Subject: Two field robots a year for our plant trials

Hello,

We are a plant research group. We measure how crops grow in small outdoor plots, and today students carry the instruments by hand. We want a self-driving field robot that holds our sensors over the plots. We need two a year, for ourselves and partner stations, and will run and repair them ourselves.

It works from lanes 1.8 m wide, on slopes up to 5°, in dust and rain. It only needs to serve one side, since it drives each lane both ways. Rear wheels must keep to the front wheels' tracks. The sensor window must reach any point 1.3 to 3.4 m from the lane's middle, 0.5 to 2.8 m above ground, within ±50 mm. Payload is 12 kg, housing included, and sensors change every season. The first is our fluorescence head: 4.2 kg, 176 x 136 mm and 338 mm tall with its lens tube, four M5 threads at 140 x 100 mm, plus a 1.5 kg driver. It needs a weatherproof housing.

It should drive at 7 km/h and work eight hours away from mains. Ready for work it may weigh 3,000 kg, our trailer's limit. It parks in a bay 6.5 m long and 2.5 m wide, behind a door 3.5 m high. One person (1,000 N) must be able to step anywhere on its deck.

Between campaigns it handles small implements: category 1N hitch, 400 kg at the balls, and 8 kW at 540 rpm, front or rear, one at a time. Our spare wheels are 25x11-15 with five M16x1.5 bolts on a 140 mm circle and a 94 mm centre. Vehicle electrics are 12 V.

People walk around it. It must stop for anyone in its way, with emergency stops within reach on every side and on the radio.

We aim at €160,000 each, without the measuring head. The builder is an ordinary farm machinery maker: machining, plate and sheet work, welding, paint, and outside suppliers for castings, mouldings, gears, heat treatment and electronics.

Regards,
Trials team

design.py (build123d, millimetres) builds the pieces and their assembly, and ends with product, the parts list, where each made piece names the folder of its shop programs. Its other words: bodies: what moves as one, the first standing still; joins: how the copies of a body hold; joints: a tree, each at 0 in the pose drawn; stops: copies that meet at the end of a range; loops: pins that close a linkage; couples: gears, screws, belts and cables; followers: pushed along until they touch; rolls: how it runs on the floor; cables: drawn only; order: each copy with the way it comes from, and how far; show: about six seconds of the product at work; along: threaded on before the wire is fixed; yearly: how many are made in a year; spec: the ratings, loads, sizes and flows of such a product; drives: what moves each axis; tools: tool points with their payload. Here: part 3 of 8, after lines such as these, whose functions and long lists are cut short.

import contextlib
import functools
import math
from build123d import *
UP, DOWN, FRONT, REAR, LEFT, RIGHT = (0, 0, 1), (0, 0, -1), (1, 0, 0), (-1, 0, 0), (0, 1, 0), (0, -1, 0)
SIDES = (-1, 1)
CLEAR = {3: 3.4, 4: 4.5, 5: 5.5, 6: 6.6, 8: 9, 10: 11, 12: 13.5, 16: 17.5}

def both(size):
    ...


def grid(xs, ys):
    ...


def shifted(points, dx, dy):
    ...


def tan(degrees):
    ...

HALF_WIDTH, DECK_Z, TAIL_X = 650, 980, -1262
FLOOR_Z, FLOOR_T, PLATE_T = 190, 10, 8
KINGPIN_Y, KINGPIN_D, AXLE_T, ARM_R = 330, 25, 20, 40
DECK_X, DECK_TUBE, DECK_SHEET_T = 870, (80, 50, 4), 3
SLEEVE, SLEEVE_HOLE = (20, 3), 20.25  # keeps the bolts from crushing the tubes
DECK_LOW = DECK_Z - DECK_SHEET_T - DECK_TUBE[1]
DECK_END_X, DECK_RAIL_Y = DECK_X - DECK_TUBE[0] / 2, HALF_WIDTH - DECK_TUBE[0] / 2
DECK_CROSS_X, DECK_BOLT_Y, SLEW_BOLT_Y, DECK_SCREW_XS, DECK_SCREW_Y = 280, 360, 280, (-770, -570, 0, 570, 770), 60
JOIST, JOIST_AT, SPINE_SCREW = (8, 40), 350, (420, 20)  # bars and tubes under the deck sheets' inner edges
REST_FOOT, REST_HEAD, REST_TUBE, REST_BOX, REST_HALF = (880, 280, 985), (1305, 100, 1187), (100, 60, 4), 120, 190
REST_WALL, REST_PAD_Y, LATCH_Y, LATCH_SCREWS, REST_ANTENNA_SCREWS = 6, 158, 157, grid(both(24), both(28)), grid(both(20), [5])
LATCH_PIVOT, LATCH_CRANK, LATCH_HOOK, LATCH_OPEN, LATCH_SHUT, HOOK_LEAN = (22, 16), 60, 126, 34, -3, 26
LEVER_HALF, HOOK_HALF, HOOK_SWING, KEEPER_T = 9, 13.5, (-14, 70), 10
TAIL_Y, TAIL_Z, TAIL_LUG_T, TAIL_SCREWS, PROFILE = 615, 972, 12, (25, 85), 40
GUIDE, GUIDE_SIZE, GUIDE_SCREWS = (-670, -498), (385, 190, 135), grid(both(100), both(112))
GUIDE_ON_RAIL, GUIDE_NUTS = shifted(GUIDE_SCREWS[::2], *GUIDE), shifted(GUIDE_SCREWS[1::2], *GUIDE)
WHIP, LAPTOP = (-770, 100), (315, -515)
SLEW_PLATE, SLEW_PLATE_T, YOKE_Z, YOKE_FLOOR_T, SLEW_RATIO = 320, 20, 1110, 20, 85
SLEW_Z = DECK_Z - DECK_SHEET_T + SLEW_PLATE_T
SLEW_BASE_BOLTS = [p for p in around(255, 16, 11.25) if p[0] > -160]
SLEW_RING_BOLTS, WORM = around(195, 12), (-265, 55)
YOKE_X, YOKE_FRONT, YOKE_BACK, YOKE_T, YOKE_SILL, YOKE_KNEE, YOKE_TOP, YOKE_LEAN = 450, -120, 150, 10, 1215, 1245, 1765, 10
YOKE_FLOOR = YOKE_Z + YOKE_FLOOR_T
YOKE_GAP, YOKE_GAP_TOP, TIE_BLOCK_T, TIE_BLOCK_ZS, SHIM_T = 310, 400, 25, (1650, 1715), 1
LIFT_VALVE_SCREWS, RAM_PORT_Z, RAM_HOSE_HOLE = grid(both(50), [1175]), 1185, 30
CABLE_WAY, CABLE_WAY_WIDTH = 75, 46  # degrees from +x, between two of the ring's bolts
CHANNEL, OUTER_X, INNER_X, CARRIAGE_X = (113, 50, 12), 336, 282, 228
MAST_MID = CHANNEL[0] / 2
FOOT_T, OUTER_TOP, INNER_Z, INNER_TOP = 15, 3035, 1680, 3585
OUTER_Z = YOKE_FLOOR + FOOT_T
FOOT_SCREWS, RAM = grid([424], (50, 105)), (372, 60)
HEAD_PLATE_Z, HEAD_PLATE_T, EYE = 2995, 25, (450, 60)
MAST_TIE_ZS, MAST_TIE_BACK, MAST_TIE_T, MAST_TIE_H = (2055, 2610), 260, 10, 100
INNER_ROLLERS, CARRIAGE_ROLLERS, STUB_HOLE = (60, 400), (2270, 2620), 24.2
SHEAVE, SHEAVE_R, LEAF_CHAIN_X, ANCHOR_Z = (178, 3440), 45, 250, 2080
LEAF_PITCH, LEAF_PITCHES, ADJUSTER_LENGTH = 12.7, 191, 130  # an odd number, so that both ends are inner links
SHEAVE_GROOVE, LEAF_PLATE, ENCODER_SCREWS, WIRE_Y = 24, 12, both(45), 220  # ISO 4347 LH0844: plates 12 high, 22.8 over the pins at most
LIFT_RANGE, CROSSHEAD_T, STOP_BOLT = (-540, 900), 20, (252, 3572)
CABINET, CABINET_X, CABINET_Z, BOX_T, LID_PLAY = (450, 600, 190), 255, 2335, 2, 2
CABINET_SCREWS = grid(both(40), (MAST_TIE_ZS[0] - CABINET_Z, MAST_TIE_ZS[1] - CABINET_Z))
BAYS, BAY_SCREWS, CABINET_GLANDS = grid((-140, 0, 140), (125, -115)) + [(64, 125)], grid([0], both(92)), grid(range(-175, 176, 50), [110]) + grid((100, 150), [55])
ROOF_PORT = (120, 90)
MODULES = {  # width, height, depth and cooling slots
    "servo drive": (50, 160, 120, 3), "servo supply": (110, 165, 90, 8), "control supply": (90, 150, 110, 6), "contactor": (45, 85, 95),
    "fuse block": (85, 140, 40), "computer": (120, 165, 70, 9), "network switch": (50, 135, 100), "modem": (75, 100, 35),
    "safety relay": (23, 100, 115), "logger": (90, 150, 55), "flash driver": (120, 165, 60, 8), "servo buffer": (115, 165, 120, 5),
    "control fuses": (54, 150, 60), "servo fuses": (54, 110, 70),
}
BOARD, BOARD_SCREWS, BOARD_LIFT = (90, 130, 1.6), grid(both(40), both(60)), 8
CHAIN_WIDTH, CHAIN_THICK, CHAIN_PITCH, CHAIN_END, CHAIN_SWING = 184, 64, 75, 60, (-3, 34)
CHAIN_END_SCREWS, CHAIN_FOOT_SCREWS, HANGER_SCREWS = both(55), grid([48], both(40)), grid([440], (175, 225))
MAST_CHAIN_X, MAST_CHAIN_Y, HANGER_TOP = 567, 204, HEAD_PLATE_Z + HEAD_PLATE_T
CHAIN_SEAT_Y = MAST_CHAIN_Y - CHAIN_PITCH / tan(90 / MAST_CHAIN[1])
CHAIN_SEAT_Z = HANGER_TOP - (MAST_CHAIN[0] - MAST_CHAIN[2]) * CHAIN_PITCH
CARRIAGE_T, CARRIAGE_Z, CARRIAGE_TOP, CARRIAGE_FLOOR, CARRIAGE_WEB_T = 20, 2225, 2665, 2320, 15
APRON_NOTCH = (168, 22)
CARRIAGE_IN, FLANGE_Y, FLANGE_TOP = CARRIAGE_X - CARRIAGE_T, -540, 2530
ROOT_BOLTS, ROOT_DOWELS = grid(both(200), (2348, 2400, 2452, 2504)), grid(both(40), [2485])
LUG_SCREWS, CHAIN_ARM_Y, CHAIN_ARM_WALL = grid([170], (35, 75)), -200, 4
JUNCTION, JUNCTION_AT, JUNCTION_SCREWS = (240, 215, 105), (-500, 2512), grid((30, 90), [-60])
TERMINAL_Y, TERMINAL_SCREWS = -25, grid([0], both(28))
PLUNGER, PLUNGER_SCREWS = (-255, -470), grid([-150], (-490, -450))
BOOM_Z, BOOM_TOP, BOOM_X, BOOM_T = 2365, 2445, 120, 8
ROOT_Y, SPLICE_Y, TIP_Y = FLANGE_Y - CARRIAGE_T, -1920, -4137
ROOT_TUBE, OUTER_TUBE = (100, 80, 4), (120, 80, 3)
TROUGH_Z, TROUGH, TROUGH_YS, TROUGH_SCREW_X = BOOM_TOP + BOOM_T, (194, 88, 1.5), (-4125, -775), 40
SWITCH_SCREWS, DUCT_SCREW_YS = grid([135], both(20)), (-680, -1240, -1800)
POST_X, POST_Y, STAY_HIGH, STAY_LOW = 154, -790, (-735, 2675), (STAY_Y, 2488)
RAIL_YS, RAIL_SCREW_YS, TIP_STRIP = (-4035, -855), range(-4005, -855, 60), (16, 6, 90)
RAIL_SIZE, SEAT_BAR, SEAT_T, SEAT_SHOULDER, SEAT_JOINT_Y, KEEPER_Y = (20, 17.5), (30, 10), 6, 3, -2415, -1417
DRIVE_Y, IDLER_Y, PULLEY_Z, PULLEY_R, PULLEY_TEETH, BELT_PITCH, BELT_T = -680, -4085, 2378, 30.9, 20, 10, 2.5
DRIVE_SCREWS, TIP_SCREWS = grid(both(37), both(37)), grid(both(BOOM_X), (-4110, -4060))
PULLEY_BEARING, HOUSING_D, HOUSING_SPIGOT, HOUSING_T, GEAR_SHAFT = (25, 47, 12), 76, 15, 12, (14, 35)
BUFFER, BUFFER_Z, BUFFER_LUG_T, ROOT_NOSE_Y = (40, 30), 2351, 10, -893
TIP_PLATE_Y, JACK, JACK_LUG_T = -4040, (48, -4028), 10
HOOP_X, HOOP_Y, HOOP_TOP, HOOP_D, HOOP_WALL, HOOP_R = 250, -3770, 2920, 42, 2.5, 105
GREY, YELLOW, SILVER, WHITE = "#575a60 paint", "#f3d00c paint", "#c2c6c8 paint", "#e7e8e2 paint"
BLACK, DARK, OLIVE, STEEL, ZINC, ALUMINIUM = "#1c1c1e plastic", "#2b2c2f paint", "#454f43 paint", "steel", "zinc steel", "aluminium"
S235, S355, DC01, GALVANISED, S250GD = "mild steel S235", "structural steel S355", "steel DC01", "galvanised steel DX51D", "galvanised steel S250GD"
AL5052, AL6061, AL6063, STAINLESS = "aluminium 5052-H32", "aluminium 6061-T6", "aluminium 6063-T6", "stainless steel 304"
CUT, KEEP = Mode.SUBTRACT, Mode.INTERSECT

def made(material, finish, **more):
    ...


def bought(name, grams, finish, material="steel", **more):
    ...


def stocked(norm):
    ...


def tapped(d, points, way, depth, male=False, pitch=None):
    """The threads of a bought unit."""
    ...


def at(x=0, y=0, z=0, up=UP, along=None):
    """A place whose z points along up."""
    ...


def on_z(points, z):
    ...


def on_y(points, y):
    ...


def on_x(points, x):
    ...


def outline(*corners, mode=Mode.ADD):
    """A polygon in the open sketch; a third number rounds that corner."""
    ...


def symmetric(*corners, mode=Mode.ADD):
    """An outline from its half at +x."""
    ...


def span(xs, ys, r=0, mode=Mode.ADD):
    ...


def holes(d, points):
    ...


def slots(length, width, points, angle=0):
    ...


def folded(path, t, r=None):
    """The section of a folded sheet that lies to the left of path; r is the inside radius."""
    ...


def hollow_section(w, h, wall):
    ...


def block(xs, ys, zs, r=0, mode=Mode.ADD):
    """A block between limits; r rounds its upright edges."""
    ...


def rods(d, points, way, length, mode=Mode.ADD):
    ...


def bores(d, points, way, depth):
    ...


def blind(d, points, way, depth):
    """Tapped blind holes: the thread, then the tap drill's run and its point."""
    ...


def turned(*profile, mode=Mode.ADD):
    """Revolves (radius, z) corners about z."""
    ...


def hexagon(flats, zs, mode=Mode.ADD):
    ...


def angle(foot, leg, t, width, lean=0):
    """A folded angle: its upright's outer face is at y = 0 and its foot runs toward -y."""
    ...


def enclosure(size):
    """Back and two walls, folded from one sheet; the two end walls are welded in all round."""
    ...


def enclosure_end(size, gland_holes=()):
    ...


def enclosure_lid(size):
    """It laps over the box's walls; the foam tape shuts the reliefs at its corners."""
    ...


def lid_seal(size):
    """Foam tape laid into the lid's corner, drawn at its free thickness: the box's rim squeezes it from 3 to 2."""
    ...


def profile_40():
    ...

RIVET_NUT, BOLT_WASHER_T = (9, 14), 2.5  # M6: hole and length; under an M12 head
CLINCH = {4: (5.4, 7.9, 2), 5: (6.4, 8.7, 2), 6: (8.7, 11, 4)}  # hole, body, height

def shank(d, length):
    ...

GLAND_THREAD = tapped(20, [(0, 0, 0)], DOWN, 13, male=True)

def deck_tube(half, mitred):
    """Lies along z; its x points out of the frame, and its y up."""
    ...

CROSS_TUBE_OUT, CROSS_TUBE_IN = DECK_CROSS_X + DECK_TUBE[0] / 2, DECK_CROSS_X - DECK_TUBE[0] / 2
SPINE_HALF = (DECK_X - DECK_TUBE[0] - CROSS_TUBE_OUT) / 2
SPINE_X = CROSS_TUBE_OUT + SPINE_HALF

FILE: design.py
@made(S355, GREY)
def make_deck_spine():  # carries both sheets along their seam
    x, y = SPINE_SCREW
    with BuildPart() as tube:
        deck_tube(SPINE_HALF, False)
        bores(RIVET_NUT[0], [(u, DECK_TUBE[1] / 2, x - SPINE_X) for u in both(y)], RIGHT, DECK_TUBE[2])
    return tube.part


def joist(length):
    """A flat bar on edge; it lies along z, under y = 0."""
    t, height = JOIST
    block(both(t / 2), (-height, 0), (0, length))


@made(S235, GREY)
def make_end_joist():  # before and behind the slew plate
    with BuildPart() as bar:
        joist(HALF_WIDTH - 1.5 * DECK_TUBE[0])
    return bar.part


@made(S235, GREY)
def make_side_joist():  # beside the slew plate
    with BuildPart() as bar:
        joist(2 * CROSS_TUBE_IN)
    return bar.part


@made(S355, GREY)
def make_deck_sleeve():
    d, wall = SLEEVE
    with BuildPart() as sleeve:
        rods(d, [(0, 0, 0)], UP, DECK_TUBE[1])
        bores(d - 2 * wall, [(0, 0, 0)], UP, DECK_TUBE[1])
    return sleeve.part


@made(S355, GREY)
def make_slew_plate():
    with BuildPart() as plate:
        with BuildSketch():
            span(both(SLEW_PLATE - 12), both(SLEW_PLATE), 15)
            holes(160, [(0, 0)])
            holes(12, SLEW_BASE_BOLTS)
            holes(CLEAR[12], grid(both(DECK_CROSS_X), both(SLEW_BOLT_Y)))
        extrude(amount=SLEW_PLATE_T)
    return plate.part


DECK_BOLTS = grid((-DECK_END_X, *both(DECK_CROSS_X)), both(DECK_BOLT_Y))
DECK_SCREWS = grid(DECK_SCREW_XS, both(DECK_RAIL_Y)) + grid(both(DECK_END_X), both(DECK_SCREW_Y)) + grid(*map(both, SPINE_SCREW))


def deck_sheet(side, nuts):
    """Half of the deck; it lifts over the bolts' heads and draws out sideways, from above battery, valves and filters."""
    with BuildSketch() as half:
        span(both(DECK_X - 6), (side * 0.5, side * (HALF_WIDTH - 6)), 8)
        span(both(SLEW_PLATE), both(SLEW_PLATE + 10), 15, CUT)
        holes(30, DECK_BOLTS)
        holes(CLEAR[6], DECK_SCREWS)
        holes(CLINCH[6][0], nuts)
    extrude(half.sketch, DECK_SHEET_T)


@made(S250GD, "#b9b8b0 paint")
def make_right_deck_sheet():
    with BuildPart() as sheet:
        deck_sheet(-1, GUIDE_NUTS)
    return sheet.part


@made(S250GD, "#b9b8b0 paint")
def make_left_deck_sheet():
    with BuildPart() as sheet:
        deck_sheet(1, [WHIP])
    return sheet.part


@made(S235, GREY)
def make_rest_foot():
    with BuildPart() as foot:
        with BuildSketch():
            symmetric((345, DECK_LOW - 2), (345, 1048, 10), (215, 1048, 10), (190, DECK_Z, 10))
        extrude(amount=REST_FOOT[0] - DECK_X)
    return foot.part


def rest_arm_place(side):
    foot, head = (Vector(x, side * y, z) for x, y, z in (REST_FOOT, REST_HEAD))
    way = (head - foot).normalized()
    return at(*(foot + head) / 2, up=way * side, along=(Vector(UP) - way * way.Z) * side)


@made(S355, GREY)
def make_rest_arm():
    half, square = math.dist(REST_FOOT, REST_HEAD) / 2, (rest_arm_place(1).inverse() * Pos(*FRONT)).position - rest_arm_place(1).inverse().position
    with BuildPart() as arm:
        with BuildSketch():
            hollow_section(*REST_TUBE)
        extrude(amount=half + 60, both=True)
        for end in SIDES:
            split(bisect_by=Plane((0, 0, end * half), z_dir=square * end), keep=Keep.BOTTOM)
        bores(4.2, [(-60, 0, 0)], FRONT, 120)  # vent
    return arm.part


@made(S355, GREY)
def make_rest_head():
    half = REST_BOX / 2
    with BuildPart() as head:
        with BuildSketch():
            hollow_section(REST_BOX, REST_BOX, REST_WALL)
        extrude(amount=REST_HALF, both=True)
        bores(6, [(0, half, z) for z in both(REST_PAD_Y)], RIGHT, REST_WALL)
        bores(6, [(half, v, u) for u, v in [p for y in both(LATCH_Y) for p in shifted(LATCH_SCREWS, y, 0)] + REST_ANTENNA_SCREWS], REAR, REST_WALL)
    return head.part


@made(S235, GREY)
def make_rest_cap():
    with BuildPart() as cap:
        with BuildSketch():
            RectangleRounded(REST_BOX - 4, REST_BOX - 4, 2 * REST_WALL - 2)
        extrude(amount=3)
    return cap.part


@bought("rubber bump pad 100 x 45 x 40 with M6 stud", 280, "black rubber", threads=tapped(6, [(0, 0, 0)], DOWN, 10, male=True))
def make_rest_pad():  # the parked boom squeezes it by 2
    with BuildPart() as pad:
        block(both(50), both(22), (0, 40), 6)
        shank(6, 10)
    return pad.part


# A latch stands open: its x is up the rest's face. Shut, the lever is 3 degrees past centre, and the hook pulls the parked boom's keeper down.
LATCH = "toggle latch clamp 4 kN with adjustable U-hook, friction pivot, safety catch and red grip"
LEVER_PLACE = Pos(LATCH_PIVOT[0], 0, LATCH_PIVOT[1]) * Rot(0, LATCH_OPEN - 90, 0)
HOOK_PLACE = LEVER_PLACE * Pos(0, 0, LATCH_CRANK) * Rot(0, 180 + HOOK_LEAN - LATCH_OPEN, 0)


@bought(LATCH, 200, ZINC)
def make_latch():
    x, z = LATCH_PIVOT
    with BuildPart() as latch:
        block(both(42), both(32), (0, 4), 4)
        block((x - 10, x + 10), both(5), (4, z))
        rods(20, [(x, -5, z)], LEFT, 10)
        rods(8, [(x, -LEVER_HALF, z)], LEFT, 2 * LEVER_HALF)
        bores(CLEAR[6], [(v, u, 0) for u, v in LATCH_SCREWS], UP, 4)
    return latch.part


@bought(LATCH, 250, ZINC)
def make_latch_lever():
    with BuildPart() as lever:
        block(both(6), both(LEVER_HALF), (0, 150))
        for z in (0, LATCH_CRANK):
            rods(16, [(0, -LEVER_HALF, z)], LEFT, 2 * LEVER_HALF)
        block(both(9), both(5.1), (-9, 24), mode=CUT)
        bores(8.1, [(0, -LEVER_HALF, z) for z in (0, LATCH_CRANK)], LEFT, 2 * LEVER_HALF)
    return lever.part


@bought(LATCH, 150, ZINC)
def make_latch_hook():
    with BuildPart() as hook:
        with BuildLine(Plane.YZ):
            FilletPolyline((-HOOK_HALF, -7), (-HOOK_HALF, LATCH_HOOK), (HOOK_HALF, LATCH_HOOK), (HOOK_HALF, -7), radius=7)
        with BuildSketch(Plane.XY.offset(-7)):
            with Locations((0, -HOOK_HALF)):
                Circle(4)
        sweep()
        for side in SIDES:
            block(both(6), (side * (LEVER_HALF + 0.2), side * (HOOK_HALF + 4.3)), both(6))
        rods(8, [(0, -LEVER_HALF - 1, 0)], LEFT, 2 * LEVER_HALF + 2)
    return hook.part


@bought(LATCH, 60, "#e8566a plastic", "PVC")
def make_latch_grip():
    with BuildPart() as grip:
        turned((0, 150), (14, 150), (19, 245, 15), (0, 248))
    return grip.part


@bought(LATCH, 10, "#e8566a plastic", "PVC")
def make_latch_catch():
    with BuildPart() as catch:
        block((6, 34), both(6), (100, 106), 2)
    return catch.part


ANTENNA_OUT = 88


@made(GALVANISED, ZINC)
def make_antenna_bracket():
    with BuildPart() as bracket:
        angle(ANTENNA_OUT + 30, 45, 3, 70)
        bores(16.5, [(0, -ANTENNA_OUT, 0)], UP, 3)
        bores(CLEAR[6], [(x, 0, 28) for x, _ in REST_ANTENNA_SCREWS], RIGHT, 3)
    return bracket.part


@bought("RTK GNSS antenna 140 mm, 5/8-11 socket", 480, "#f0f0ea plastic", "ASA", threads=tapped(15.875, [(0, 0, 0)], UP, 20, pitch=2.309))
def make_antenna():
    with BuildPart() as antenna:
        turned((0, 0), (20, 0), (24, 14), (68, 26), (70, 34), (52, 58, 30), (0, 62))
        bores(15.875, [(0, 0, 0)], UP, 20)
    return antenna.part


@bought("hexagon screw 5/8-11 UNC x 3/4", 55, ZINC, threads=tapped(15.875, [(0, 0, 0)], DOWN, 19, male=True, pitch=2.309))
def make_antenna_screw():
    with BuildPart() as screw:
        hexagon(23.8, (0, 10))
        shank(15.875, 19)
    return screw.part


@made(S235, GREY)
def make_tail_lug():
    with BuildPart() as lug:
        with BuildSketch():
            outline((0, -25), (0, 25), (-105, 25, 8), (-105, -25, 8))
            holes(8, [(-x, 0) for x in TAIL_SCREWS])
        extrude(amount=TAIL_LUG_T)
    return lug.part


@made(AL6063, ALUMINIUM)
def make_tail_rail():
    with BuildPart() as rail:
        with BuildSketch():
            profile_40()
        extrude(amount=-DECK_X - TAIL_X - 8)
        bores(CLEAR[8], [(0, PROFILE / 2, z - 8) for z in TAIL_SCREWS], RIGHT, PROFILE)
    return rail.part


@made(GALVANISED, ZINC)
def make_hose_guide():
    length, width, height = GUIDE_SIZE
    with BuildPart() as guide:
        with BuildSketch(Plane.YZ):
            folded([(-128, 0), (-width / 2, 0), (-width / 2, height), (width / 2, height), (width / 2, 0), (128, 0)], 2)
        extrude(amount=length / 2, both=True)
        with BuildSketch(Plane.XZ):
            outline((-length, -5), (-140, -5), (-140, 85, 10), (-length, 85))
        extrude(amount=width, both=True, mode=CUT)
        bores(CLEAR[6], on_z(GUIDE_SCREWS, 0), UP, 2)
    return guide.part


@bought("whip antenna for correction data, M6 foot", 70, "#303032 paint", threads=tapped(6, [(0, 0, 0)], DOWN, 8, male=True))
def make_whip_antenna():
    with BuildPart() as whip:
        turned((0, 0), (14, 0), (10, 25), (2, 45), (2, 355), (6, 358), (6, 368), (0, 372))
        shank(6, 8)
    return whip.part


@bought("laptop 15.6 inch", 2600, "#a9abad paint", "aluminium", prop=True)
def make_laptop():
    with BuildPart() as laptop:
        block(both(190), both(125), (0, 28), 12)
        block(both(170), (-25, 95), (26, 28), 4, CUT)
        with Locations(at(0, 118, 22, up=(0, -1, 0.12))):
            with Locations((0, 128, 0)):
                Box(380, 256, 12)
            with Locations((0, 135, 6)):
                Box(346, 196, 3, mode=CUT)
    return laptop.part


# ---------------------------------------------------------------- Slew drive and yoke

SLEW_DRIVE = "slew drive 17 inch: ball slewing ring with lip seals in an 85:1 worm gearbox"
SLEW_H, WORM_END = YOKE_Z - SLEW_Z, 175
SLEW_MOTOR_SCREWS = [(WORM[0] + u, WORM[1] + v) for u, v in grid(both(36), both(36))]

@bought(SLEW_DRIVE, 34000, OLIVE, "ductile iron", threads=tapped(8, on_y(SLEW_MOTOR_SCREWS, WORM_END), RIGHT, 18))
def make_slew_housing():
    with BuildPart() as housing:
        turned((80, 0), (272, 0), (272, 18), (238, 18), (238, SLEW_H - 14, 8), (80, SLEW_H - 14))
        rods(96, [(WORM[0], -215, WORM[1])], LEFT, 215 + WORM_END)
        rods(70, [(WORM[0], -240, WORM[1])], LEFT, 25)  # cap over the absolute encoder
        block((WORM[0] - 48, WORM[0] + 48), (WORM_END - 22, WORM_END), (WORM[1] - 48, WORM[1] + 48))
        block((WORM[0], -150), both(130), (10, WORM[1] + 40))
        turned((150, 25), (232.3, 25), (232.3, 85), (215.2, 85), (215.2, SLEW_H), (150, SLEW_H), mode=CUT)
        bores(65, [(WORM[0], -200, WORM[1])], LEFT, 400)
        bores(8, on_y(SLEW_MOTOR_SCREWS, WORM_END), RIGHT, 18)
        bores(CLEAR[12], on_z(SLEW_BASE_BOLTS, 0), UP, 18)
    return housing.part


@bought(SLEW_DRIVE, 26000, "blackened steel", threads=tapped(12, on_z(SLEW_RING_BOLTS, SLEW_H), DOWN, 26))
def make_slew_ring():
    with BuildPart() as ring:
        turned((150.1, 25.1), (232, 25.1), (232, 84.9), (215, 84.9), (215, SLEW_H), (150.1, SLEW_H))
        bores(12, on_z(SLEW_RING_BOLTS, SLEW_H), DOWN, 26)
    return ring.part


@bought(SLEW_DRIVE, 5200, STEEL)
def make_slew_worm():
    with BuildPart() as worm:
        turned((0, -199.9), (32.45, -199.9), (32.45, -170), (20, -170), (20, -60), (32.4, -55), (32.4, 55), (20, 60), (20, 130), (32.45, 130), (32.45, 160), (0, 160))
        bores(25, [(0, 0, 160)], DOWN, 35)
        block((0, 15.8), both(4), (125, 160), mode=CUT)
    return worm.part


SLEW_MOTOR = "orbital motor 50 cm3, 140 bar, with spring-applied brake that the working pressure opens"


@bought(SLEW_MOTOR, 6500, DARK, "cast iron")
def make_slew_motor():
    with BuildPart() as motor:
        block(both(47), both(47), (0, 14), 8)
        turned((0, 14), (40, 14), (40, 70), (43, 70), (43, 165, 6), (0, 165))
        bores(25.1, [(0, 0, 0)], UP, 90)
        bores(50, [(0, 0, 30)], UP, 40)
        bores(CLEAR[8], on_z(grid(both(36), both(36)), 0), UP, 14)
    return motor.part


@bought(SLEW_MOTOR, 950, STEEL)
def make_slew_motor_shaft():
    with BuildPart() as shaft:
        rods(24.98, [(0, 0, -48)], UP, 137.9)
        rods(49.9, [(0, 0, 30.1)], UP, 39.8)
        block((0, 15.5), both(3.98), (-46, -18))
    return shaft.part


@made(S355, GREY)
def make_yoke_floor():
    with BuildPart() as floor:
        with BuildSketch():
            span(both(YOKE_X), (YOKE_FRONT, YOKE_BACK))
            Circle(216)
            holes(150, [(0, 0)])
            with Locations(Rot(0, 0, CABLE_WAY)):  # the cables lie in this way, under all that the lift moves
                span((0, YOKE_X), both(CABLE_WAY_WIDTH / 2), mode=CUT)
            holes(CLEAR[12], SLEW_RING_BOLTS)
            holes(12, [(side * x, y) for side in SIDES for x, y in FOOT_SCREWS])
        extrude(amount=YOKE_FLOOR_T)
    return floor.part


YOKE_PEAK = YOKE_FRONT + (YOKE_TOP - YOKE_KNEE) * tan(YOKE_LEAN)


@made(S235, GREY)
def make_yoke_front():
    slope = Plane((0, YOKE_FRONT, YOKE_KNEE), x_dir=FRONT, z_dir=(0, -1, tan(YOKE_LEAN)))
    with BuildPart() as front:
        with BuildSketch(Plane.YZ):
            folded([(YOKE_PEAK, YOKE_TOP), (YOKE_FRONT, YOKE_KNEE), (YOKE_FRONT, YOKE_FLOOR)], YOKE_T, 16)
        extrude(amount=YOKE_X, both=True)
        with BuildSketch(Plane.XZ):
            span(both(YOKE_GAP), (YOKE_SILL, 2 * YOKE_TOP), 22)
        extrude(amount=200, both=True, mode=CUT)
        with BuildSketch(slope):
            symmetric((YOKE_GAP, 15), (YOKE_GAP_TOP, 540))
        extrude(amount=20, both=True, mode=CUT)
    return front.part


@made(S235, GREY)
def make_yoke_back():
    with BuildPart() as back:
        with BuildSketch():
            symmetric((YOKE_X, YOKE_FLOOR), (YOKE_X, YOKE_TOP), (YOKE_GAP_TOP, YOKE_TOP), (YOKE_GAP + 20, YOKE_SILL, 25))
            holes(8, LIFT_VALVE_SCREWS)
            holes(RAM_HOSE_HOLE, grid(both(RAM[0]), [RAM_PORT_Z]))
        extrude(amount=YOKE_T)
    return back.part


@made(S235, GREY)
def make_yoke_cheek():
    with BuildPart() as cheek:
        with BuildSketch():
            outline((YOKE_BACK, YOKE_Z), (YOKE_BACK, YOKE_TOP, 10), (YOKE_PEAK, YOKE_TOP, 10), (YOKE_FRONT, YOKE_KNEE), (YOKE_FRONT, YOKE_Z))
            holes(CLEAR[12], grid([TIE_BLOCK_T / 2], TIE_BLOCK_ZS))
        extrude(amount=YOKE_T / 2, both=True)
    return cheek.part


@bought("leak-free lift valve block with lowering brake, two 24 V 1 A coils", 3400, ALUMINIUM, "aluminium")
def make_lift_valve():
    with BuildPart() as valve:
        block(both(65), both(32), (0, 45), 4)
        rods(36, on_z(grid(both(22), [0]), 45), UP, 60)
        bores(CLEAR[8], on_z([(x, 0) for x, _ in LIFT_VALVE_SCREWS], 0), UP, 45)
    return valve.part


# ---------------------------------------------------------------- Outer and inner mast

def channel(length):
    """Stands along z with its back at y = 0 and its flanges toward +y."""
    depth, width, wall = CHANNEL
    with BuildSketch() as section:
        span(both(depth / 2), (0, width))
        span(both(depth / 2 - wall), (wall, width + 1), mode=CUT)
    extrude(section.sketch, length)


@made(S355, GREY)
def make_outer_upright():
    with BuildPart() as upright:
        channel(OUTER_TOP - OUTER_Z)
    return upright.part


@made(S355, GREY)
def make_inner_upright():
    with BuildPart() as upright:
        channel(INNER_TOP - INNER_Z)
        bores(STUB_HOLE, on_y(grid([0], INNER_ROLLERS), 0), LEFT, CHANNEL[2])
        bores(12, [(-MAST_MID, INNER_X - STOP_BOLT[0], STOP_BOLT[1] - INNER_Z)], FRONT, CHANNEL[0])
    return upright.part


@made(S355, GREY)
def make_mast_foot():
    with BuildPart() as foot:
        with BuildSketch():
            span((OUTER_X - CHANNEL[1], 445), (-10, 130), 5)
            holes(CLEAR[12], FOOT_SCREWS)
            holes(20.5, [RAM])
        extrude(amount=FOOT_T / 2, both=True)
    return foot.part


@made(S355, GREY)
def make_tie_block():
    with BuildPart() as tie:
        with BuildSketch():
            span((OUTER_X, YOKE_X - SHIM_T), (TIE_BLOCK_ZS[0] - 30, TIE_BLOCK_ZS[1] + 25))
        extrude(amount=TIE_BLOCK_T / 2, both=True)
        blind(12, [(YOKE_X - SHIM_T, z, 0) for z in TIE_BLOCK_ZS], REAR, 24)
    return tie.part


@made(STAINLESS, "stainless steel")
def make_mast_shim():  # chosen at fitting, to take up what welding leaves between mast and yoke
    with BuildPart() as shim:
        with BuildSketch():
            span((0, TIE_BLOCK_T), (TIE_BLOCK_ZS[0] - 30, TIE_BLOCK_ZS[1] + 25), 2)
            holes(CLEAR[12], grid([TIE_BLOCK_T / 2], TIE_BLOCK_ZS))
        extrude(amount=SHIM_T / 2, both=True)
    return shim.part


@made(S355, GREY)
def make_mast_collar():
    x, y = RAM
    with BuildPart() as collar:
        with BuildSketch():
            symmetric((OUTER_X, MAST_TIE_BACK - 10, 15), (OUTER_X, y + 32.5), (x + 32.5, y + 32.5, 26), (x + 32.5, y - 32.5, 26), (OUTER_X, y - 32.5), (OUTER_X, -10), (492, -10, 45), (492, 110, 30), (464, 145, 30), (464, 275, 25), (400, 305, 40))
            holes(16, grid(both(EYE[0]), [EYE[1]]))
            holes(10, HANGER_SCREWS)
        extrude(amount=HEAD_PLATE_T)
        bores(10, on_y(grid(both(x), [HEAD_PLATE_T / 2]), -10), LEFT, y)
    return collar.part


@made(S235, GREY)
def make_mast_tie():
    with BuildPart() as tie:
        with BuildSketch():
            folded([(OUTER_X, CHANNEL[0]), (OUTER_X, MAST_TIE_BACK), (-OUTER_X, MAST_TIE_BACK), (-OUTER_X, CHANNEL[0])], MAST_TIE_T, 12)
        extrude(amount=MAST_TIE_H / 2, both=True)
        bores(8, [(side * CABINET_X + x, MAST_TIE_BACK, 0) for side in SIDES for x in both(40)], RIGHT, MAST_TIE_T)
        bores(6, [(x, MAST_TIE_BACK, 0) for x in ENCODER_SCREWS], RIGHT, MAST_TIE_T)
    return tie.part


@made(S355, GREY)
def make_anchor_ear():
    back = MAST_TIE_BACK - MAST_TIE_T - SHEAVE[0] - SHEAVE_R
    with BuildPart() as ear:
        with BuildSketch():
            symmetric((22, -22, 18), (24, back))
            holes(CLEAR[12], [(0, 0)])
        extrude(amount=AXLE_T)
    return ear.part


@bought("lifting eye bolt DIN 580 M16", 280, "#e9a3a0 paint", threads=tapped(16, [(0, 0, 0)], DOWN, 25, male=True))
def make_eye_bolt():
    with BuildPart() as eye:
        turned((0, 0), (17.5, 0), (17.5, 6), (11, 14), (0, 14))
        with Locations((0, 0, 38)):
            Torus(24.5, 7, rotation=(90, 0, 0))
        shank(16, 25)
    return eye.part


LIFT_RAM = "single-acting lift cylinder 32 x 1440, 160 bar, with wiper, rod seal, guide ring and hose burst valve"
RAM_TOP, RAM_ROD = OUTER_TOP + 5 - OUTER_Z, INNER_TOP - OUTER_Z + LIFT_RANGE[0] - 20


@bought(LIFT_RAM, 11500, DARK)
def make_lift_barrel():
    with BuildPart() as barrel:
        turned((0, -12), (9, -12), (10, -11), (10, 0), (26, 0), (26, RAM_TOP - 115), (32, RAM_TOP - 110), (32, RAM_TOP), (16.05, RAM_TOP), (16.05, RAM_TOP - 80), (20, RAM_TOP - 80), (20, 19.9), (0, 19.9))
    return barrel.part


@bought(LIFT_RAM, 9500, "chrome", threads=tapped(12, [(0, 0, 0)], DOWN, 26))
def make_lift_rod():
    stop = 80 + LIFT_RANGE[1] - LIFT_RANGE[0] + INNER_TOP + LIFT_RANGE[0] - OUTER_Z - RAM_TOP + 0.1
    with BuildPart() as rod:
        turned((0, 0), (15, 0), (16, -1), (16, -stop), (19.95, -stop), (19.95, -stop - 30), (16, -stop - 30), (16, -RAM_ROD), (0, -RAM_ROD))
        bores(12, [(0, 0, 0)], DOWN, 26)
    return rod.part


@made(S355, GREY)
def make_inner_tie():
    with BuildPart() as tie:
        with BuildSketch():
            span(both(INNER_X - 8), (INNER_Z + 5, INNER_Z + 85))
        extrude(amount=FOOT_T)
    return tie.part


CROSS_TUBE = (60, 40, 4)
WIRE_ARM_Z = INNER_TOP - CROSS_TUBE[1] / 2


@made(S355, GREY)
def make_crosshead_tube():
    with BuildPart() as tube:
        with BuildSketch():
            hollow_section(*CROSS_TUBE)
        extrude(amount=INNER_X - 8, both=True)
        bores(24, [(0, -CROSS_TUBE[1] / 2, z) for z in range(-180, 181, 60)], LEFT, CROSS_TUBE[2])
    return tube.part


@made(S235, GREY)
def make_wire_arm():  # takes the end of the lift encoder's wire
    with BuildPart() as arm:
        with BuildSketch():
            symmetric((22, CHANNEL[0] + CROSS_TUBE[0]), (13, WIRE_Y + 14, 10))
            holes(6, [(0, WIRE_Y)])
        extrude(amount=PLATE_T / 2, both=True)
    return arm.part


@bought("swivel end M6 of a draw wire", 12, "stainless steel", "stainless steel", threads=tapped(6, [(0, 0, 0)], DOWN, 10, male=True))
def make_wire_end():
    with BuildPart() as end:
        hexagon(10, (0, 5))
        turned((0, 5), (4, 5), (4, 14), (2, 22), (0, 22))
        shank(6, 10)
    return end.part


@made(S355, GREY)
def make_crosshead_arm():
    with BuildPart() as arm:
        with BuildSketch():
            outline((INNER_X - 45, 28), (RAM[0] + 30, 28, 22), (RAM[0] + 30, 175, 30), (INNER_X - 45, 175, 8))
            holes(CLEAR[12], [RAM])
        extrude(amount=CROSSHEAD_T / 2, both=True)
    return arm.part


@made(S355, GREY)
def make_sheave_bracket():
    y, z = SHEAVE
    with BuildPart() as bracket:
        with BuildSketch():
            outline((CHANNEL[0], z - 75), (y + 36, z - 30, 25), (y + 36, z + 30, 25), (CHANNEL[0], z + 75))
            holes(STUB_HOLE, [SHEAVE])
        extrude(amount=CHANNEL[2] / 2, both=True)
    return bracket.part


ROLLER_Z, ROLLER_W, STUB_END, SIDE_PLAY = 8, 24, 37, 0.6  # the play lies between each thrust pad and its channel's web


@made(S355, STEEL)
def make_roller_stub():
    groove = ROLLER_Z + ROLLER_W
    with BuildPart() as stub:
        turned((0, -11), (11, -11), (12, -10), (12, 0), (22, 0), (22, ROLLER_Z), (17.49, ROLLER_Z), (17.49, groove), (16.5, groove), (16.5, groove + 1.6), (17.49, groove + 1.6), (17.49, STUB_END - 1), (16.5, STUB_END), (8, STUB_END), (8, STUB_END - 9), (0, STUB_END - 9))
    return stub.part


@made("acetal (POM)", "white plastic")
def make_thrust_pad():  # leaves room for what rolled channels and welded frames stray
    face = OUTER_X - INNER_X - CHANNEL[2] - STUB_END - SIDE_PLAY
    with BuildPart() as pad:
        turned((0, -7), (7.4, -7), (8.045, -6), (8.045, 0), (14, 0), (14, face - 1), (13, face), (0, face))
    return pad.part


@bought("sealed mast roller bearing 35 x 88.7 x 24", 950, STEEL)
def make_mast_roller():  # its outer ring runs in the channel; both rings are drawn as one piece
    with BuildPart() as roller:
        turned((17.5, 0), (24, 0), (24, 1), (35, 1), (35, 0), (44.35, 0, 3), (44.35, ROLLER_W, 3), (35, ROLLER_W), (35, ROLLER_W - 1), (24, ROLLER_W - 1), (24, ROLLER_W), (17.5, ROLLER_W))
    return roller.part


SHEAVE_UNIT = "sheave 100 x 30 for leaf chain LH0844, 24 between its flanges, with sealed ball bearing for a 35 stub"


@bought(SHEAVE_UNIT, 220, STEEL)
def make_sheave_race():
    with BuildPart() as race:
        turned((17.5, 0), (24, 0), (24, 8), (26, 8), (26, 16), (24, 16), (24, ROLLER_W), (17.5, ROLLER_W))
    return race.part


@bought(SHEAVE_UNIT, 950, "blackened steel")
def make_sheave():
    tread, (near, far) = SHEAVE_R - LEAF_PLATE / 2, [(ROLLER_W + width) / 2 for width in both(SHEAVE_GROOVE)]
    with BuildPart() as sheave:
        turned((24.05, near - 3), (50, near - 3), (50, near), (tread, near), (tread, far), (50, far), (50, far + 3), (24.05, far + 3), (24.05, 16.05), (26.05, 16.05), (26.05, 7.95), (24.05, 7.95))
    return sheave.part


ANCHOR_H, ANCHOR_PIN, LEAF_PAIRS = 45, 37, both(4.2)


def chain_anchor(length):
    """Its comb takes the two pairs of plates of the chain's inner link."""
    block(both(11.5), both(11), (0, ANCHOR_H), 3)
    for x in LEAF_PAIRS:
        block((x - 2.2, x + 2.2), both(11), (24, ANCHOR_H), mode=CUT)
    rods(5.1, [(-13, 0, ANCHOR_PIN)], FRONT, 26)
    shank(12, length)


@bought("leaf chain anchor bolt M12 with pin, for LH0844", 190, ZINC, threads=tapped(12, [(0, 0, -15)], DOWN, 30, male=True))
def make_chain_anchor():
    with BuildPart() as anchor:
        chain_anchor(45)
    return anchor.part


@bought(f"leaf chain adjusting anchor M12x{ADJUSTER_LENGTH} with pin, for LH0844", 270, ZINC, threads=tapped(12, [(0, 0, 0)], DOWN, ADJUSTER_LENGTH, male=True))
def make_chain_adjuster():  # with a new chain it takes up 56, over 2 % of the chain, and lets out 18
    with BuildPart() as anchor:
        chain_anchor(ADJUSTER_LENGTH)
    return anchor.part


@bought("draw-wire encoder 2 m, absolute, CAN, 24 V, with two cam limit switches", 900, ALUMINIUM, "aluminium")
def make_lift_encoder():
    with BuildPart() as encoder:
        block(both(56), both(35), (0, 5), 5)
        rods(66, [(0, 0, 5)], UP, 55)
        rods(14, [(0, 0, 30)], LEFT, 50)
        bores(CLEAR[6], on_z(grid(ENCODER_SCREWS, [0]), 0), UP, 5)
    return encoder.part


CHAIN = "cable chain, 158 x 40 inside, pitch 75, 31 links with two end brackets"
CHAIN_EYE, CHAIN_PIN, CHAIN_SIDE = 27, 20, 13


def chain_cheeks(length, eyes, outer):
    """A link runs along x from its first pin and bends toward +y. Its side plates lap over those of its neighbours at the eyes."""
    half, z = CHAIN_THICK / 2, CHAIN_WIDTH / 2
    back, belly = (half * tan(abs(swing) / 2 + 0.3) + 0.1 for swing in CHAIN_SWING)
    far = [(length - back, -half), (length - 0.1, 0), (length - belly, half)] if length in eyes else [(length, -half), (length, half)]
    with BuildSketch() as plate:
        outline((belly, half), (0.1, 0), (back, -half), *far)
        holes(2 * CHAIN_EYE + 0.6, grid(eyes, [0]))
    with BuildSketch() as lap:
        with Locations(*grid(eyes, [0])):
            Circle(CHAIN_EYE)
        span((eyes[0] + 16, min(length, CHAIN_PITCH - 16)), both(12))
        if outer:
            holes(CHAIN_PIN + 0.2, grid(eyes, [0]))
    for side in SIDES:
        extrude(Pos(0, 0, side * z) * plate.sketch, CHAIN_SIDE, dir=(0, 0, -side))
        extrude(Pos(0, 0, side * (z - 6.6 * (not outer))) * lap.sketch, 6.4, dir=(0, 0, -side))
        if not outer:
            rods(CHAIN_PIN, on_z(grid(eyes, [0]), side * (z - 7)), (0, 0, side), 7)


def chain_link(outer):
    chain_cheeks(CHAIN_PITCH, (0, CHAIN_PITCH), outer)
    with Locations(*grid([CHAIN_PITCH / 2], both(24))):
        Box(26, 7, CHAIN_WIDTH - 4)


@bought(CHAIN, 170, BLACK, "PA6-GF30")
def make_inner_chain_link():
    with BuildPart() as link:
        chain_link(False)
    return link.part


@bought(CHAIN, 160, BLACK, "PA6-GF30")
def make_outer_chain_link():
    with BuildPart() as link:
        chain_link(True)
    return link.part


@bought(CHAIN, 300, BLACK, "PA6-GF30", threads=tapped(8, on_x(grid([0], CHAIN_END_SCREWS), CHAIN_END), REAR, 18))
def make_chain_end():
    half = CHAIN_THICK / 2
    with BuildPart() as end:
        chain_cheeks(CHAIN_END, (0,), True)
        block((36, CHAIN_END), (-half - 2, half), both(CHAIN_WIDTH / 2))
        block((30, CHAIN_END), (8 - half, half), both(47), mode=CUT)
        bores(8, on_x(grid([0], CHAIN_END_SCREWS), CHAIN_END), REAR, 18)
        bores(CLEAR[5], on_y(CHAIN_FOOT_SCREWS, -half - 2), LEFT, 10)
    return end.part


def chain_seat_holes(y):
    holes(CLEAR[8], [(MAST_CHAIN_X + x, y) for x in CHAIN_END_SCREWS])
    slots(80, 32, [(MAST_CHAIN_X, y)])


@made(S235, GREY)
def make_chain_hanger():
    with BuildPart() as hanger:
        with BuildSketch():
            span((418, MAST_CHAIN_X + 100), (155, 245), 10)
            holes(CLEAR[10], HANGER_SCREWS)
            chain_seat_holes(MAST_CHAIN_Y)
        extrude(amount=PLATE_T)
    return hanger.part


# ---------------------------------------------------------------- Control cabinets

BAY_HOLES = [p for bay in BAYS for p in shifted(BAY_SCREWS, *bay)]


@made(DC01, "#cfd0c4 paint")
def make_cabinet():
    with BuildPart() as cabinet:
        enclosure(CABINET)
        bores(CLEAR[8], on_z(CABINET_SCREWS, 0), UP, BOX_T)
        bores(CLINCH[5][0], on_z(BAY_HOLES, 0), UP, BOX_T)
        bores(20.5, on_y(CABINET_GLANDS, -CABINET[1] / 2), LEFT, BOX_T)
        bores(20.5, on_y([ROOF_PORT], CABINET[1] / 2), RIGHT, BOX_T)
    return cabinet.part


@made(DC01, "#cfd0c4 paint")
def make_cabinet_end():
    with BuildPart() as end:
        enclosure_end(CABINET)
    return end.part


@made(DC01, "#cfd0c4 paint")
def make_cabinet_door():
    with BuildPart() as door:
        enclosure_lid(CABINET)
    return door.part


SEAL_TAPE = "self-adhesive EPDM foam sealing tape 10 x 3, "


@bought(SEAL_TAPE + "2.1 m", 10, "black rubber", "EPDM foam")
def make_cabinet_seal():
    with BuildPart() as seal:
        lid_seal(CABINET)
    return seal.part


def module(width, height, depth, fins=0):
    """A panel unit with two mounting ears and a plug on its face."""
    block(both(min(width, 40) / 2), both(102), (0, 2), 4)
    block(both(width / 2), both(height / 2), (0, depth), 3)
    block(both(width / 2 - 6), (8 - height / 2, 24 - height / 2), (depth, depth + 12))
    for k in range(fins):
        block((width * ((k + 0.75) / (fins + 1) - 0.5), width * ((k + 1.25) / (fins + 1) - 0.5)), (32 - height / 2, height), (depth - 8, depth), mode=CUT)
    bores(CLEAR[5], on_z(BAY_SCREWS, 0), UP, 2)


@bought("servo drive 48 V, 15 A, 30 A peak, with brake output, safe torque off and CANopen", 750, DARK, "aluminium")
def make_servo_drive():
    with BuildPart() as unit:
        module(*MODULES["servo drive"])
    return unit.part


@bought("DC converter 12 V to 48 V, 15 A", 1900, ALUMINIUM, "aluminium")
def make_servo_supply():
    with BuildPart() as unit:
        module(*MODULES["servo supply"])
    return unit.part


@bought("capacitor buffer 48 V, 6 F, 60 A, with charge limiter, brake chopper and resistor", 2200, ALUMINIUM, "aluminium")
def make_servo_buffer():
    with BuildPart() as unit:
        module(*MODULES["servo buffer"])
    return unit.part


@bought("buffered DC converter 12 V to 24 V, 15 A", 1500, ALUMINIUM, "aluminium")
def make_control_supply():
    with BuildPart() as unit:
        module(*MODULES["control supply"])
    return unit.part


@bought("DC contactor 48 V 60 A, 24 V coil, with mirror contact", 420, "#8d9094 plastic", "PA6")
def make_contactor():
    with BuildPart() as unit:
        module(*MODULES["contactor"])
    return unit.part


@bought("fuse block, eight ways, 125 A main fuse", 380, BLACK, "PA6")
def make_fuse_block():
    with BuildPart() as unit:
        module(*MODULES["fuse block"])
    return unit.part


@bought("24 V fuse and terminal block, seven fused ways of 1 to 6 A and twelve through terminals", 260, "#8d9094 plastic", "PA6")
def make_control_fuses():
    with BuildPart() as unit:
        module(*MODULES["control fuses"])
    return unit.part


@bought("three-way fuse holder 80 V DC, 20 kA, with fuses of 40, 20 and 6 A", 240, "#8d9094 plastic", "PA6")
def make_servo_fuses():
    with BuildPart() as unit:
        module(*MODULES["servo fuses"])
    return unit.part


@bought("LTE dome antenna for panel mounting, M20 stud, IP67, with SMA lead", 140, BLACK, "ASA", threads=GLAND_THREAD)
def make_modem_antenna():  # on the control cabinet's roof
    with BuildPart() as antenna:
        turned((0, -13), (10, -13), (10, 0), (26, 0), (24, 30, 12), (0, 32))
    return antenna.part


@bought("fanless industrial computer 24 V 40 W", 2300, DARK, "aluminium")
def make_computer():
    with BuildPart() as unit:
        module(*MODULES["computer"])
    return unit.part


@bought("Ethernet switch, eight ports, 24 V 5 W", 520, "#35507a paint", "aluminium")
def make_network_switch():
    with BuildPart() as unit:
        module(*MODULES["network switch"])
    return unit.part


@bought("LTE modem for correction data, 24 V 6 W", 330, ALUMINIUM, "aluminium")
def make_modem():
    with BuildPart() as unit:
        module(*MODULES["modem"])
    return unit.part


@bought("two-channel safety relay 24 V, self-starting, four contacts 6 A and a feedback contact", 230, "#e8c417 plastic", "PA6")
def make_safety_relay():
    with BuildPart() as unit:
        module(*MODULES["safety relay"])
    return unit.part


@made(GALVANISED, ZINC)
def make_board_carrier():
    with BuildPart() as carrier:
        with BuildSketch():
            span(both(52), both(102), 5)
            holes(CLEAR[5], BAY_SCREWS)
            holes(4.2, BOARD_SCREWS)
        extrude(amount=2)
    return carrier.part


@stocked(f"STANDOFF M3x{BOARD_LIFT}")
def make_standoff():
    with BuildPart() as standoff:
        turned((1.5, 0), (2.1, 0), (2.1, BOARD_LIFT), (1.5, BOARD_LIFT))
    return standoff.part


@made("FR4", "green")
def make_valve_board():
    with BuildPart() as board:
        with BuildSketch():
            Rectangle(*BOARD[:2])
            holes(3.2, BOARD_SCREWS)
        extrude(amount=BOARD[2])
    return board.part


# ---------------------------------------------------------------- Lift carriage, one weldment

FACE_BACK = FLANGE_Y + CARRIAGE_T
FLOOR_FACE = CARRIAGE_FLOOR + CARRIAGE_WEB_T
LUG_TOP = FLOOR_FACE + AXLE_T
ADJUSTER_Z = 2 * (SHEAVE[1] - ANCHOR_PIN) - LUG_TOP + math.pi * SHEAVE_R - LEAF_PITCHES * LEAF_PITCH  # the chain's length sets it
CHAIN_ARM_END, CHAIN_ARM_Z = MAST_CHAIN_X + 100, CHAIN_SEAT_Z + PLATE_T + HOOP_D / 2


@made(S355, DARK)
def make_carriage_side():
    with BuildPart() as side:
        with BuildSketch():
            outline((100, CARRIAGE_Z, 15), (100, CARRIAGE_TOP, 15), (-70, CARRIAGE_TOP, 40), (FACE_BACK, FLANGE_TOP), (FACE_BACK, CARRIAGE_FLOOR), (-95, CARRIAGE_FLOOR, 25), (-55, CARRIAGE_Z, 15))
            span((-370, -60), (2385, 2485), 35, CUT)
            holes(STUB_HOLE, grid([MAST_MID], CARRIAGE_ROLLERS))
            holes(8, shifted(JUNCTION_SCREWS, *JUNCTION_AT))
            holes(5, shifted(TERMINAL_SCREWS, JUNCTION_AT[0], JUNCTION_AT[1] + TERMINAL_Y))
        extrude(amount=CARRIAGE_T / 2, both=True)
    return side.part


def root_flange(bolt, dowel):
    span(both(CARRIAGE_X), (CARRIAGE_FLOOR, FLANGE_TOP), 4)
    holes(bolt, ROOT_BOLTS)
    holes(dowel, ROOT_DOWELS)


@made(S355, DARK)
def make_carriage_face():
    with BuildPart() as face:
        with BuildSketch():
            root_flange(16, 12)
        extrude(amount=CARRIAGE_T)
    return face.part


@stocked("ISO2338 12x30")
def make_root_dowel():
    with BuildPart() as dowel:
        turned((0, 0), (4.8, 0), (6, 1.2), (6, 28.8), (4.8, 30), (0, 30))
    return dowel.part


@made(S355, DARK)
def make_carriage_floor():
    with BuildPart() as floor:
        with BuildSketch():
            span(both(CARRIAGE_IN), (FACE_BACK, 100))
            span(both(125), (-420, -80), 50, CUT)
            holes(12, [(side * x, y) for side in SIDES for x, y in LUG_SCREWS])
            holes(8, PLUNGER_SCREWS)
        extrude(amount=CARRIAGE_WEB_T)
    return floor.part


@made(S355, DARK)
def make_carriage_back():
    with BuildPart() as back:
        with BuildSketch():
            span(both(CARRIAGE_IN), (FLOOR_FACE, CARRIAGE_TOP - 15))
            span(both(130), (2400, 2580), 50, CUT)
        extrude(amount=CARRIAGE_WEB_T)
    return back.part


@made(S355, DARK)
def make_carriage_apron():  # its corners are cut back over the slewing ring's screws
    x, rise = APRON_NOTCH
    with BuildPart() as apron:
        with BuildSketch():
            symmetric((x - rise, CARRIAGE_Z, 10), (x, CARRIAGE_Z + rise, 10), (CARRIAGE_IN, CARRIAGE_Z + rise), (CARRIAGE_IN, CARRIAGE_FLOOR))
            slots(130, 52, grid(both(85), [2270]))
        extrude(amount=CARRIAGE_WEB_T)
    return apron.part


@made(S355, DARK)
def make_chain_lug():
    with BuildPart() as lug:
        with BuildSketch():
            outline((140, 12, 8), (198, 12, 8), (198, 116, 6), (272, 116, 8), (272, 152, 8), (140, 152, 30))
            holes(CLEAR[12], LUG_SCREWS + [(LEAF_CHAIN_X, SHEAVE[0] - SHEAVE_R)])
        extrude(amount=AXLE_T / 2, both=True)
    return lug.part


@made(S235, DARK)
def make_chain_arm():
    with BuildPart() as arm:
        with BuildSketch():
            Circle(HOOP_D / 2)
            holes(HOOP_D - 2 * CHAIN_ARM_WALL, [(0, 0)])
        extrude(amount=CHAIN_ARM_END - CARRIAGE_X)
    return arm.part


@bought("ribbed tube plug 42", 12, BLACK, "LDPE")
def make_tube_plug():
    bore = HOOP_D / 2 - CHAIN_ARM_WALL + 0.04
    with BuildPart() as plug:
        turned((0, 4), (HOOP_D / 2, 3, 2), (HOOP_D / 2, 0), (bore, 0), (bore, -12), (bore - 2, -14), (bore - 3, -14), (bore - 3, 0), (0, 0))
    return plug.part


@made(S235, DARK)
def make_chain_seat():
    with BuildPart() as seat:
        with BuildSketch():
            span((MAST_CHAIN_X - 97, MAST_CHAIN_X + 97), (CHAIN_ARM_Y - 20, CHAIN_SEAT_Y + 35), 8)
            chain_seat_holes(CHAIN_SEAT_Y)
        extrude(amount=PLATE_T)
    return seat.part


JUNCTION_GLAND_X, JUNCTION_GLAND_Z, SWITCH_GLAND_XS = 84, 45, (-42, 0, 42)
JUNCTION_GLANDS = {-1: grid((*both(JUNCTION_GLAND_X), *SWITCH_GLAND_XS), [JUNCTION_GLAND_Z]), 1: grid(both(JUNCTION_GLAND_X), [JUNCTION_GLAND_Z])}  # floor and roof


@made(DC01, "#cfd0c8 paint")
def make_junction_box():
    with BuildPart() as box:
        enclosure(JUNCTION)
        bores(CLEAR[8], on_z(JUNCTION_SCREWS, 0), UP, BOX_T)
        bores(CLEAR[5], on_z(shifted(TERMINAL_SCREWS, 0, TERMINAL_Y), 0), UP, BOX_T)
        for side in SIDES:
            bores(20.5, on_y(JUNCTION_GLANDS[side], side * JUNCTION[1] / 2), (0, -side, 0), BOX_T)
    return box.part


@made(DC01, "#cfd0c8 paint")
def make_junction_end():
    with BuildPart() as end:
        enclosure_end(JUNCTION)
    return end.part


@bought("terminal block, eight spring-clamp ways in two tiers, 24 V 10 A", 70, "#8d9094 plastic", "PA6")
def make_terminal_block():
    with BuildPart() as terminals:
        block(both(11), both(35), (0, 3), 3)
        block(both(11), both(21), (3, 36))
        bores(3, on_z(grid(both(6), range(-17, 19, 5)), 36), DOWN, 5)
        bores(CLEAR[5], on_z(TERMINAL_SCREWS, 0), UP, 3)
    return terminals.part


@made(DC01, "#cfd0c8 paint")
def make_junction_lid():
    with BuildPart() as lid:
        enclosure_lid(JUNCTION)
    return lid.part


@bought(SEAL_TAPE + "0.9 m", 4, "black rubber", "EPDM foam")
def make_junction_seal():
    with BuildPart() as seal:
        lid_seal(JUNCTION)
    return seal.part


@made(S235, DARK)
def make_plunger_bracket():
    with BuildPart() as bracket:
        with BuildSketch():
            span((PLUNGER[0] - 35, -130), (PLUNGER[1] - 38, PLUNGER[1] + 38), 12)
            holes(CLEAR[8], PLUNGER_SCREWS)
            holes(20.5, [PLUNGER])
        extrude(amount=PLATE_T)
    return bracket.part


@bought("transport lock pin M20 with L-handle", 420, "#4c4c44 paint", threads=tapped(20, [(0, 0, 0)], DOWN, 22, male=True))
def make_transport_pin():  # stowed in its holder; the socket that it locks into for the road is left out
    with BuildPart() as pin:
        hexagon(30, (0, 14))
        turned((0, -22), (10, -22), (10, 14), (14, 14), (14, 110), (7, 110), (7, 160), (0, 160))
        rods(13, [(8, 0, 152)], REAR, 85)
    return pin.part


# ---------------------------------------------------------------- Boom, one weldment

OUTER_ROOT_Y, FLANK_X = SPLICE_Y - BOOM_T, BOOM_X + OUTER_TUBE[0] / 2
BOOM_MID = (BOOM_Z + BOOM_TOP) / 2


@made(S355, DARK)
def make_boom_flange():
    with BuildPart() as flange:
        with BuildSketch():
            root_flange(CLEAR[16], 12.1)
        extrude(amount=CARRIAGE_T)
    return flange.part


TIP_TAPS = [OUTER_ROOT_Y - y for _, y in TIP_SCREWS[:2]]
PLUG_HOLE, FLANK_PLUG = 13, (-4043, 2425)


def boom_tube(section, start, end):
    """Runs along z from its inner end, with y up; its underside is tapped together with the rail's seat."""
    with BuildSketch() as wall:
        hollow_section(*section)
    extrude(wall.sketch, start - end)
    bores(5, [(0, -section[1] / 2, start - y) for y in RAIL_SCREW_YS if end < y < start], LEFT, section[2])


@made(S355, YELLOW)
def make_root_tube():
    with BuildPart() as tube:
        boom_tube(ROOT_TUBE, ROOT_Y, SPLICE_Y)
        bores(4, [(-ROOT_TUBE[0] / 2, 0, ROOT_Y - y) for y in DUCT_SCREW_YS], FRONT, ROOT_TUBE[0])
    return tube.part


@made(S355, YELLOW)
def make_outer_tube():
    with BuildPart() as tube:
        boom_tube(OUTER_TUBE, OUTER_ROOT_Y, TIP_Y)
        bores(CLEAR[6], [(0, -OUTER_TUBE[1] / 2, z) for z in TIP_TAPS], LEFT, OUTER_TUBE[2])
        bores(PLUG_HOLE, [(-OUTER_TUBE[0] / 2, FLANK_PLUG[1] - BOOM_MID, OUTER_ROOT_Y - FLANK_PLUG[0])], FRONT, OUTER_TUBE[0])
    return tube.part


RAIL_MID, RAIL_LENGTH = sum(RAIL_YS) / 2, RAIL_YS[1] - RAIL_YS[0]
RAIL_HOLES = [y - RAIL_MID for y in RAIL_SCREW_YS]


def rail_seat(start, end):
    """Welded under the tubes; the seats and their datum edges are then milled in line, and tapped. It lies along x from the rail's middle."""
    xs, width = (start - RAIL_MID, end - RAIL_MID), SEAT_BAR[0] / 2
    block(xs, both(width), (0, SEAT_T))
    block(xs, (RAIL_SIZE[0] / 2, width), (SEAT_T, SEAT_T + SEAT_SHOULDER))
    bores(5, [(x, 0, 0) for x in RAIL_HOLES if xs[0] < x < xs[1]], UP, SEAT_T)


@made(S235, YELLOW)
def make_root_rail_seat():  # bridges the splice
    with BuildPart() as seat:
        rail_seat(SEAT_JOINT_Y, RAIL_YS[1])
    return seat.part


@made(S235, YELLOW)
def make_tip_rail_seat():
    with BuildPart() as seat:
        rail_seat(RAIL_YS[0], SEAT_JOINT_Y)
    return seat.part


@made(S235, STEEL)
def make_outer_strip():  # lies on the tube's floor, and carries the threads of the tip plate's screws
    (width, t, length), middle = TIP_STRIP, sum(TIP_TAPS) / 2
    with BuildPart() as strip:
        block(both(width / 2), both(t / 2), (middle - length / 2, middle + length / 2))
        bores(6, [(0, -t / 2, z) for z in TIP_TAPS], LEFT, t)
    return strip.part


@made(S355, YELLOW)
def make_splice_plate():
    with BuildPart() as plate:
        with BuildSketch():
            symmetric((57, 2440, 4), (57, BOOM_Z), (205, BOOM_Z, 5), (205, TROUGH_Z, 10))
        extrude(amount=BOOM_T)
    return plate.part

@made(S235, YELLOW)
def make_tube_cap():  # the notches at its corners drain the tube
    width, height, _ = OUTER_TUBE
    with BuildPart() as cap:
        with BuildSketch():
            Rectangle(width, height)
            holes(PLUG_HOLE, [(0, 0)])
            for x, y in grid(SIDES, SIDES):
                slots(32, 7, [(x * width / 2, y * height / 2)], 45 * x * y)
        extrude(amount=3)
    return cap.part


@bought("snap-in blanking plug for a 13 mm hole in a 3 mm wall", 1, "white plastic", "LDPE")
def make_blanking_plug():  # its barb snaps out behind the wall
    r, wall, barb = PLUG_HOLE / 2 - 0.05, OUTER_TUBE[2] + 0.1, 0.45
    with BuildPart() as plug:
        turned((0, 2), (9, 1.5, 1), (9, 0), (r, 0), (r, -wall), (r + barb, -wall), (r - 0.4, -7), (r - 1, -7), (r - 1, 0), (0, 0))
    return plug.part


@made(S235, YELLOW)
def make_boom_tie():
    with BuildPart() as tie:
        with BuildSketch():
            span(both(FLANK_X - 8), both(35), 5)
            holes(5, grid(both(TROUGH_SCREW_X), [0]) + SWITCH_SCREWS)
        extrude(amount=BOOM_T)
    return tie.part


@made(S235, YELLOW)
def make_flank_rib():
    with BuildPart() as rib:
        with BuildSketch():
            outline((FLANK_X, BOOM_Z), (FLANK_X + 26, BOOM_Z, 6), (FLANK_X + 26, TROUGH_Z + 14, 10), (FLANK_X, TROUGH_Z + 14, 3))
        extrude(amount=BOOM_T / 2, both=True)
    return rib.part


@made(S235, YELLOW)
def make_lifting_lug():
    with BuildPart() as lug:
        with BuildSketch():
            outline((FLANK_X, BOOM_Z), (FLANK_X + 44, BOOM_Z, 18), (FLANK_X + 44, TROUGH_Z + 14, 18), (FLANK_X, TROUGH_Z + 14, 3))
            slots(60, 18, [(FLANK_X + 24, BOOM_MID + 10)], 90)
        extrude(amount=BOOM_T / 2, both=True)
    return lug.part


@made(S355, YELLOW)
def make_latch_keeper():  # the rest's latch hooks into it; the head passes under it
    with BuildPart() as keeper:
        with BuildSketch():
            outline((0, 0), (0, -25, 5), (-34, -25, 5), (-34, -11, 2), (-28, -11, 2), (-26, -14, 3), (-15, -14, 4), (-15, 0))
        extrude(amount=KEEPER_T / 2, both=True)
    return keeper.part


@made(S235, YELLOW)
def make_jack_lug():  # its screw pushes the tip plate out, and so tensions the belt
    flank = BOOM_X - OUTER_TUBE[0] / 2
    with BuildPart() as lug:
        with BuildSketch():
            span((JACK[0] - 12, flank), (BOOM_Z - 16, BOOM_Z + 36), 2)
            holes(8, [(JACK[0], BOOM_Z - BOOM_T / 2)])
        extrude(amount=JACK_LUG_T / 2, both=True)
    return lug.part


def housing_seat(y):
    holes(HOUSING_D, [(0, y)])
    holes(6, shifted(DRIVE_SCREWS, 0, y))


@made(S235, YELLOW)
def make_root_plate():
    with BuildPart() as plate:
        with BuildSketch():
            symmetric((150, ROOT_Y), (150, -760, 20), (85, -850), (30, ROOT_NOSE_Y, 10))
            housing_seat(DRIVE_Y)
        extrude(amount=BOOM_T)
    return plate.part


@made(S235, YELLOW)
def make_buffer_lug():
    with BuildPart() as lug:
        with BuildSketch():
            RectangleRounded(BUFFER[0] + 4, BUFFER[0], 5)
            holes(8, [(0, 0)])
        extrude(amount=BUFFER_LUG_T)
    return lug.part


@made(S235, YELLOW)
def make_drive_plate():
    with BuildPart() as plate:
        with BuildSketch():
            span(both(96), both(65), 5)
            housing_seat(0)
        extrude(amount=BOOM_T)
    return plate.part


POST_TUBE, POST_TOP, POST_BAR_Z = (50, 50, 3), 2640, 2595


@made(S355, YELLOW)
def make_stay_post():
    with BuildPart() as post:
        with BuildSketch():
            hollow_section(*POST_TUBE)
        extrude(amount=POST_TOP - BOOM_TOP)
    return post.part


@made(S355, YELLOW)
def make_stay_gusset():
    y, z = STAY_HIGH
    with BuildPart() as gusset:
        with BuildSketch():
            outline((POST_Y - 30, BOOM_TOP), (-620, BOOM_TOP), (y + 30, z + 26, 22), (y - 28, z + 26, 22), (POST_Y - 20, POST_TOP - 15, 20))
            slots(130, 36, [(-712, 2540)], 96)
            holes(12.5, [STAY_HIGH])
        extrude(amount=BOOM_T / 2, both=True)
    return gusset.part
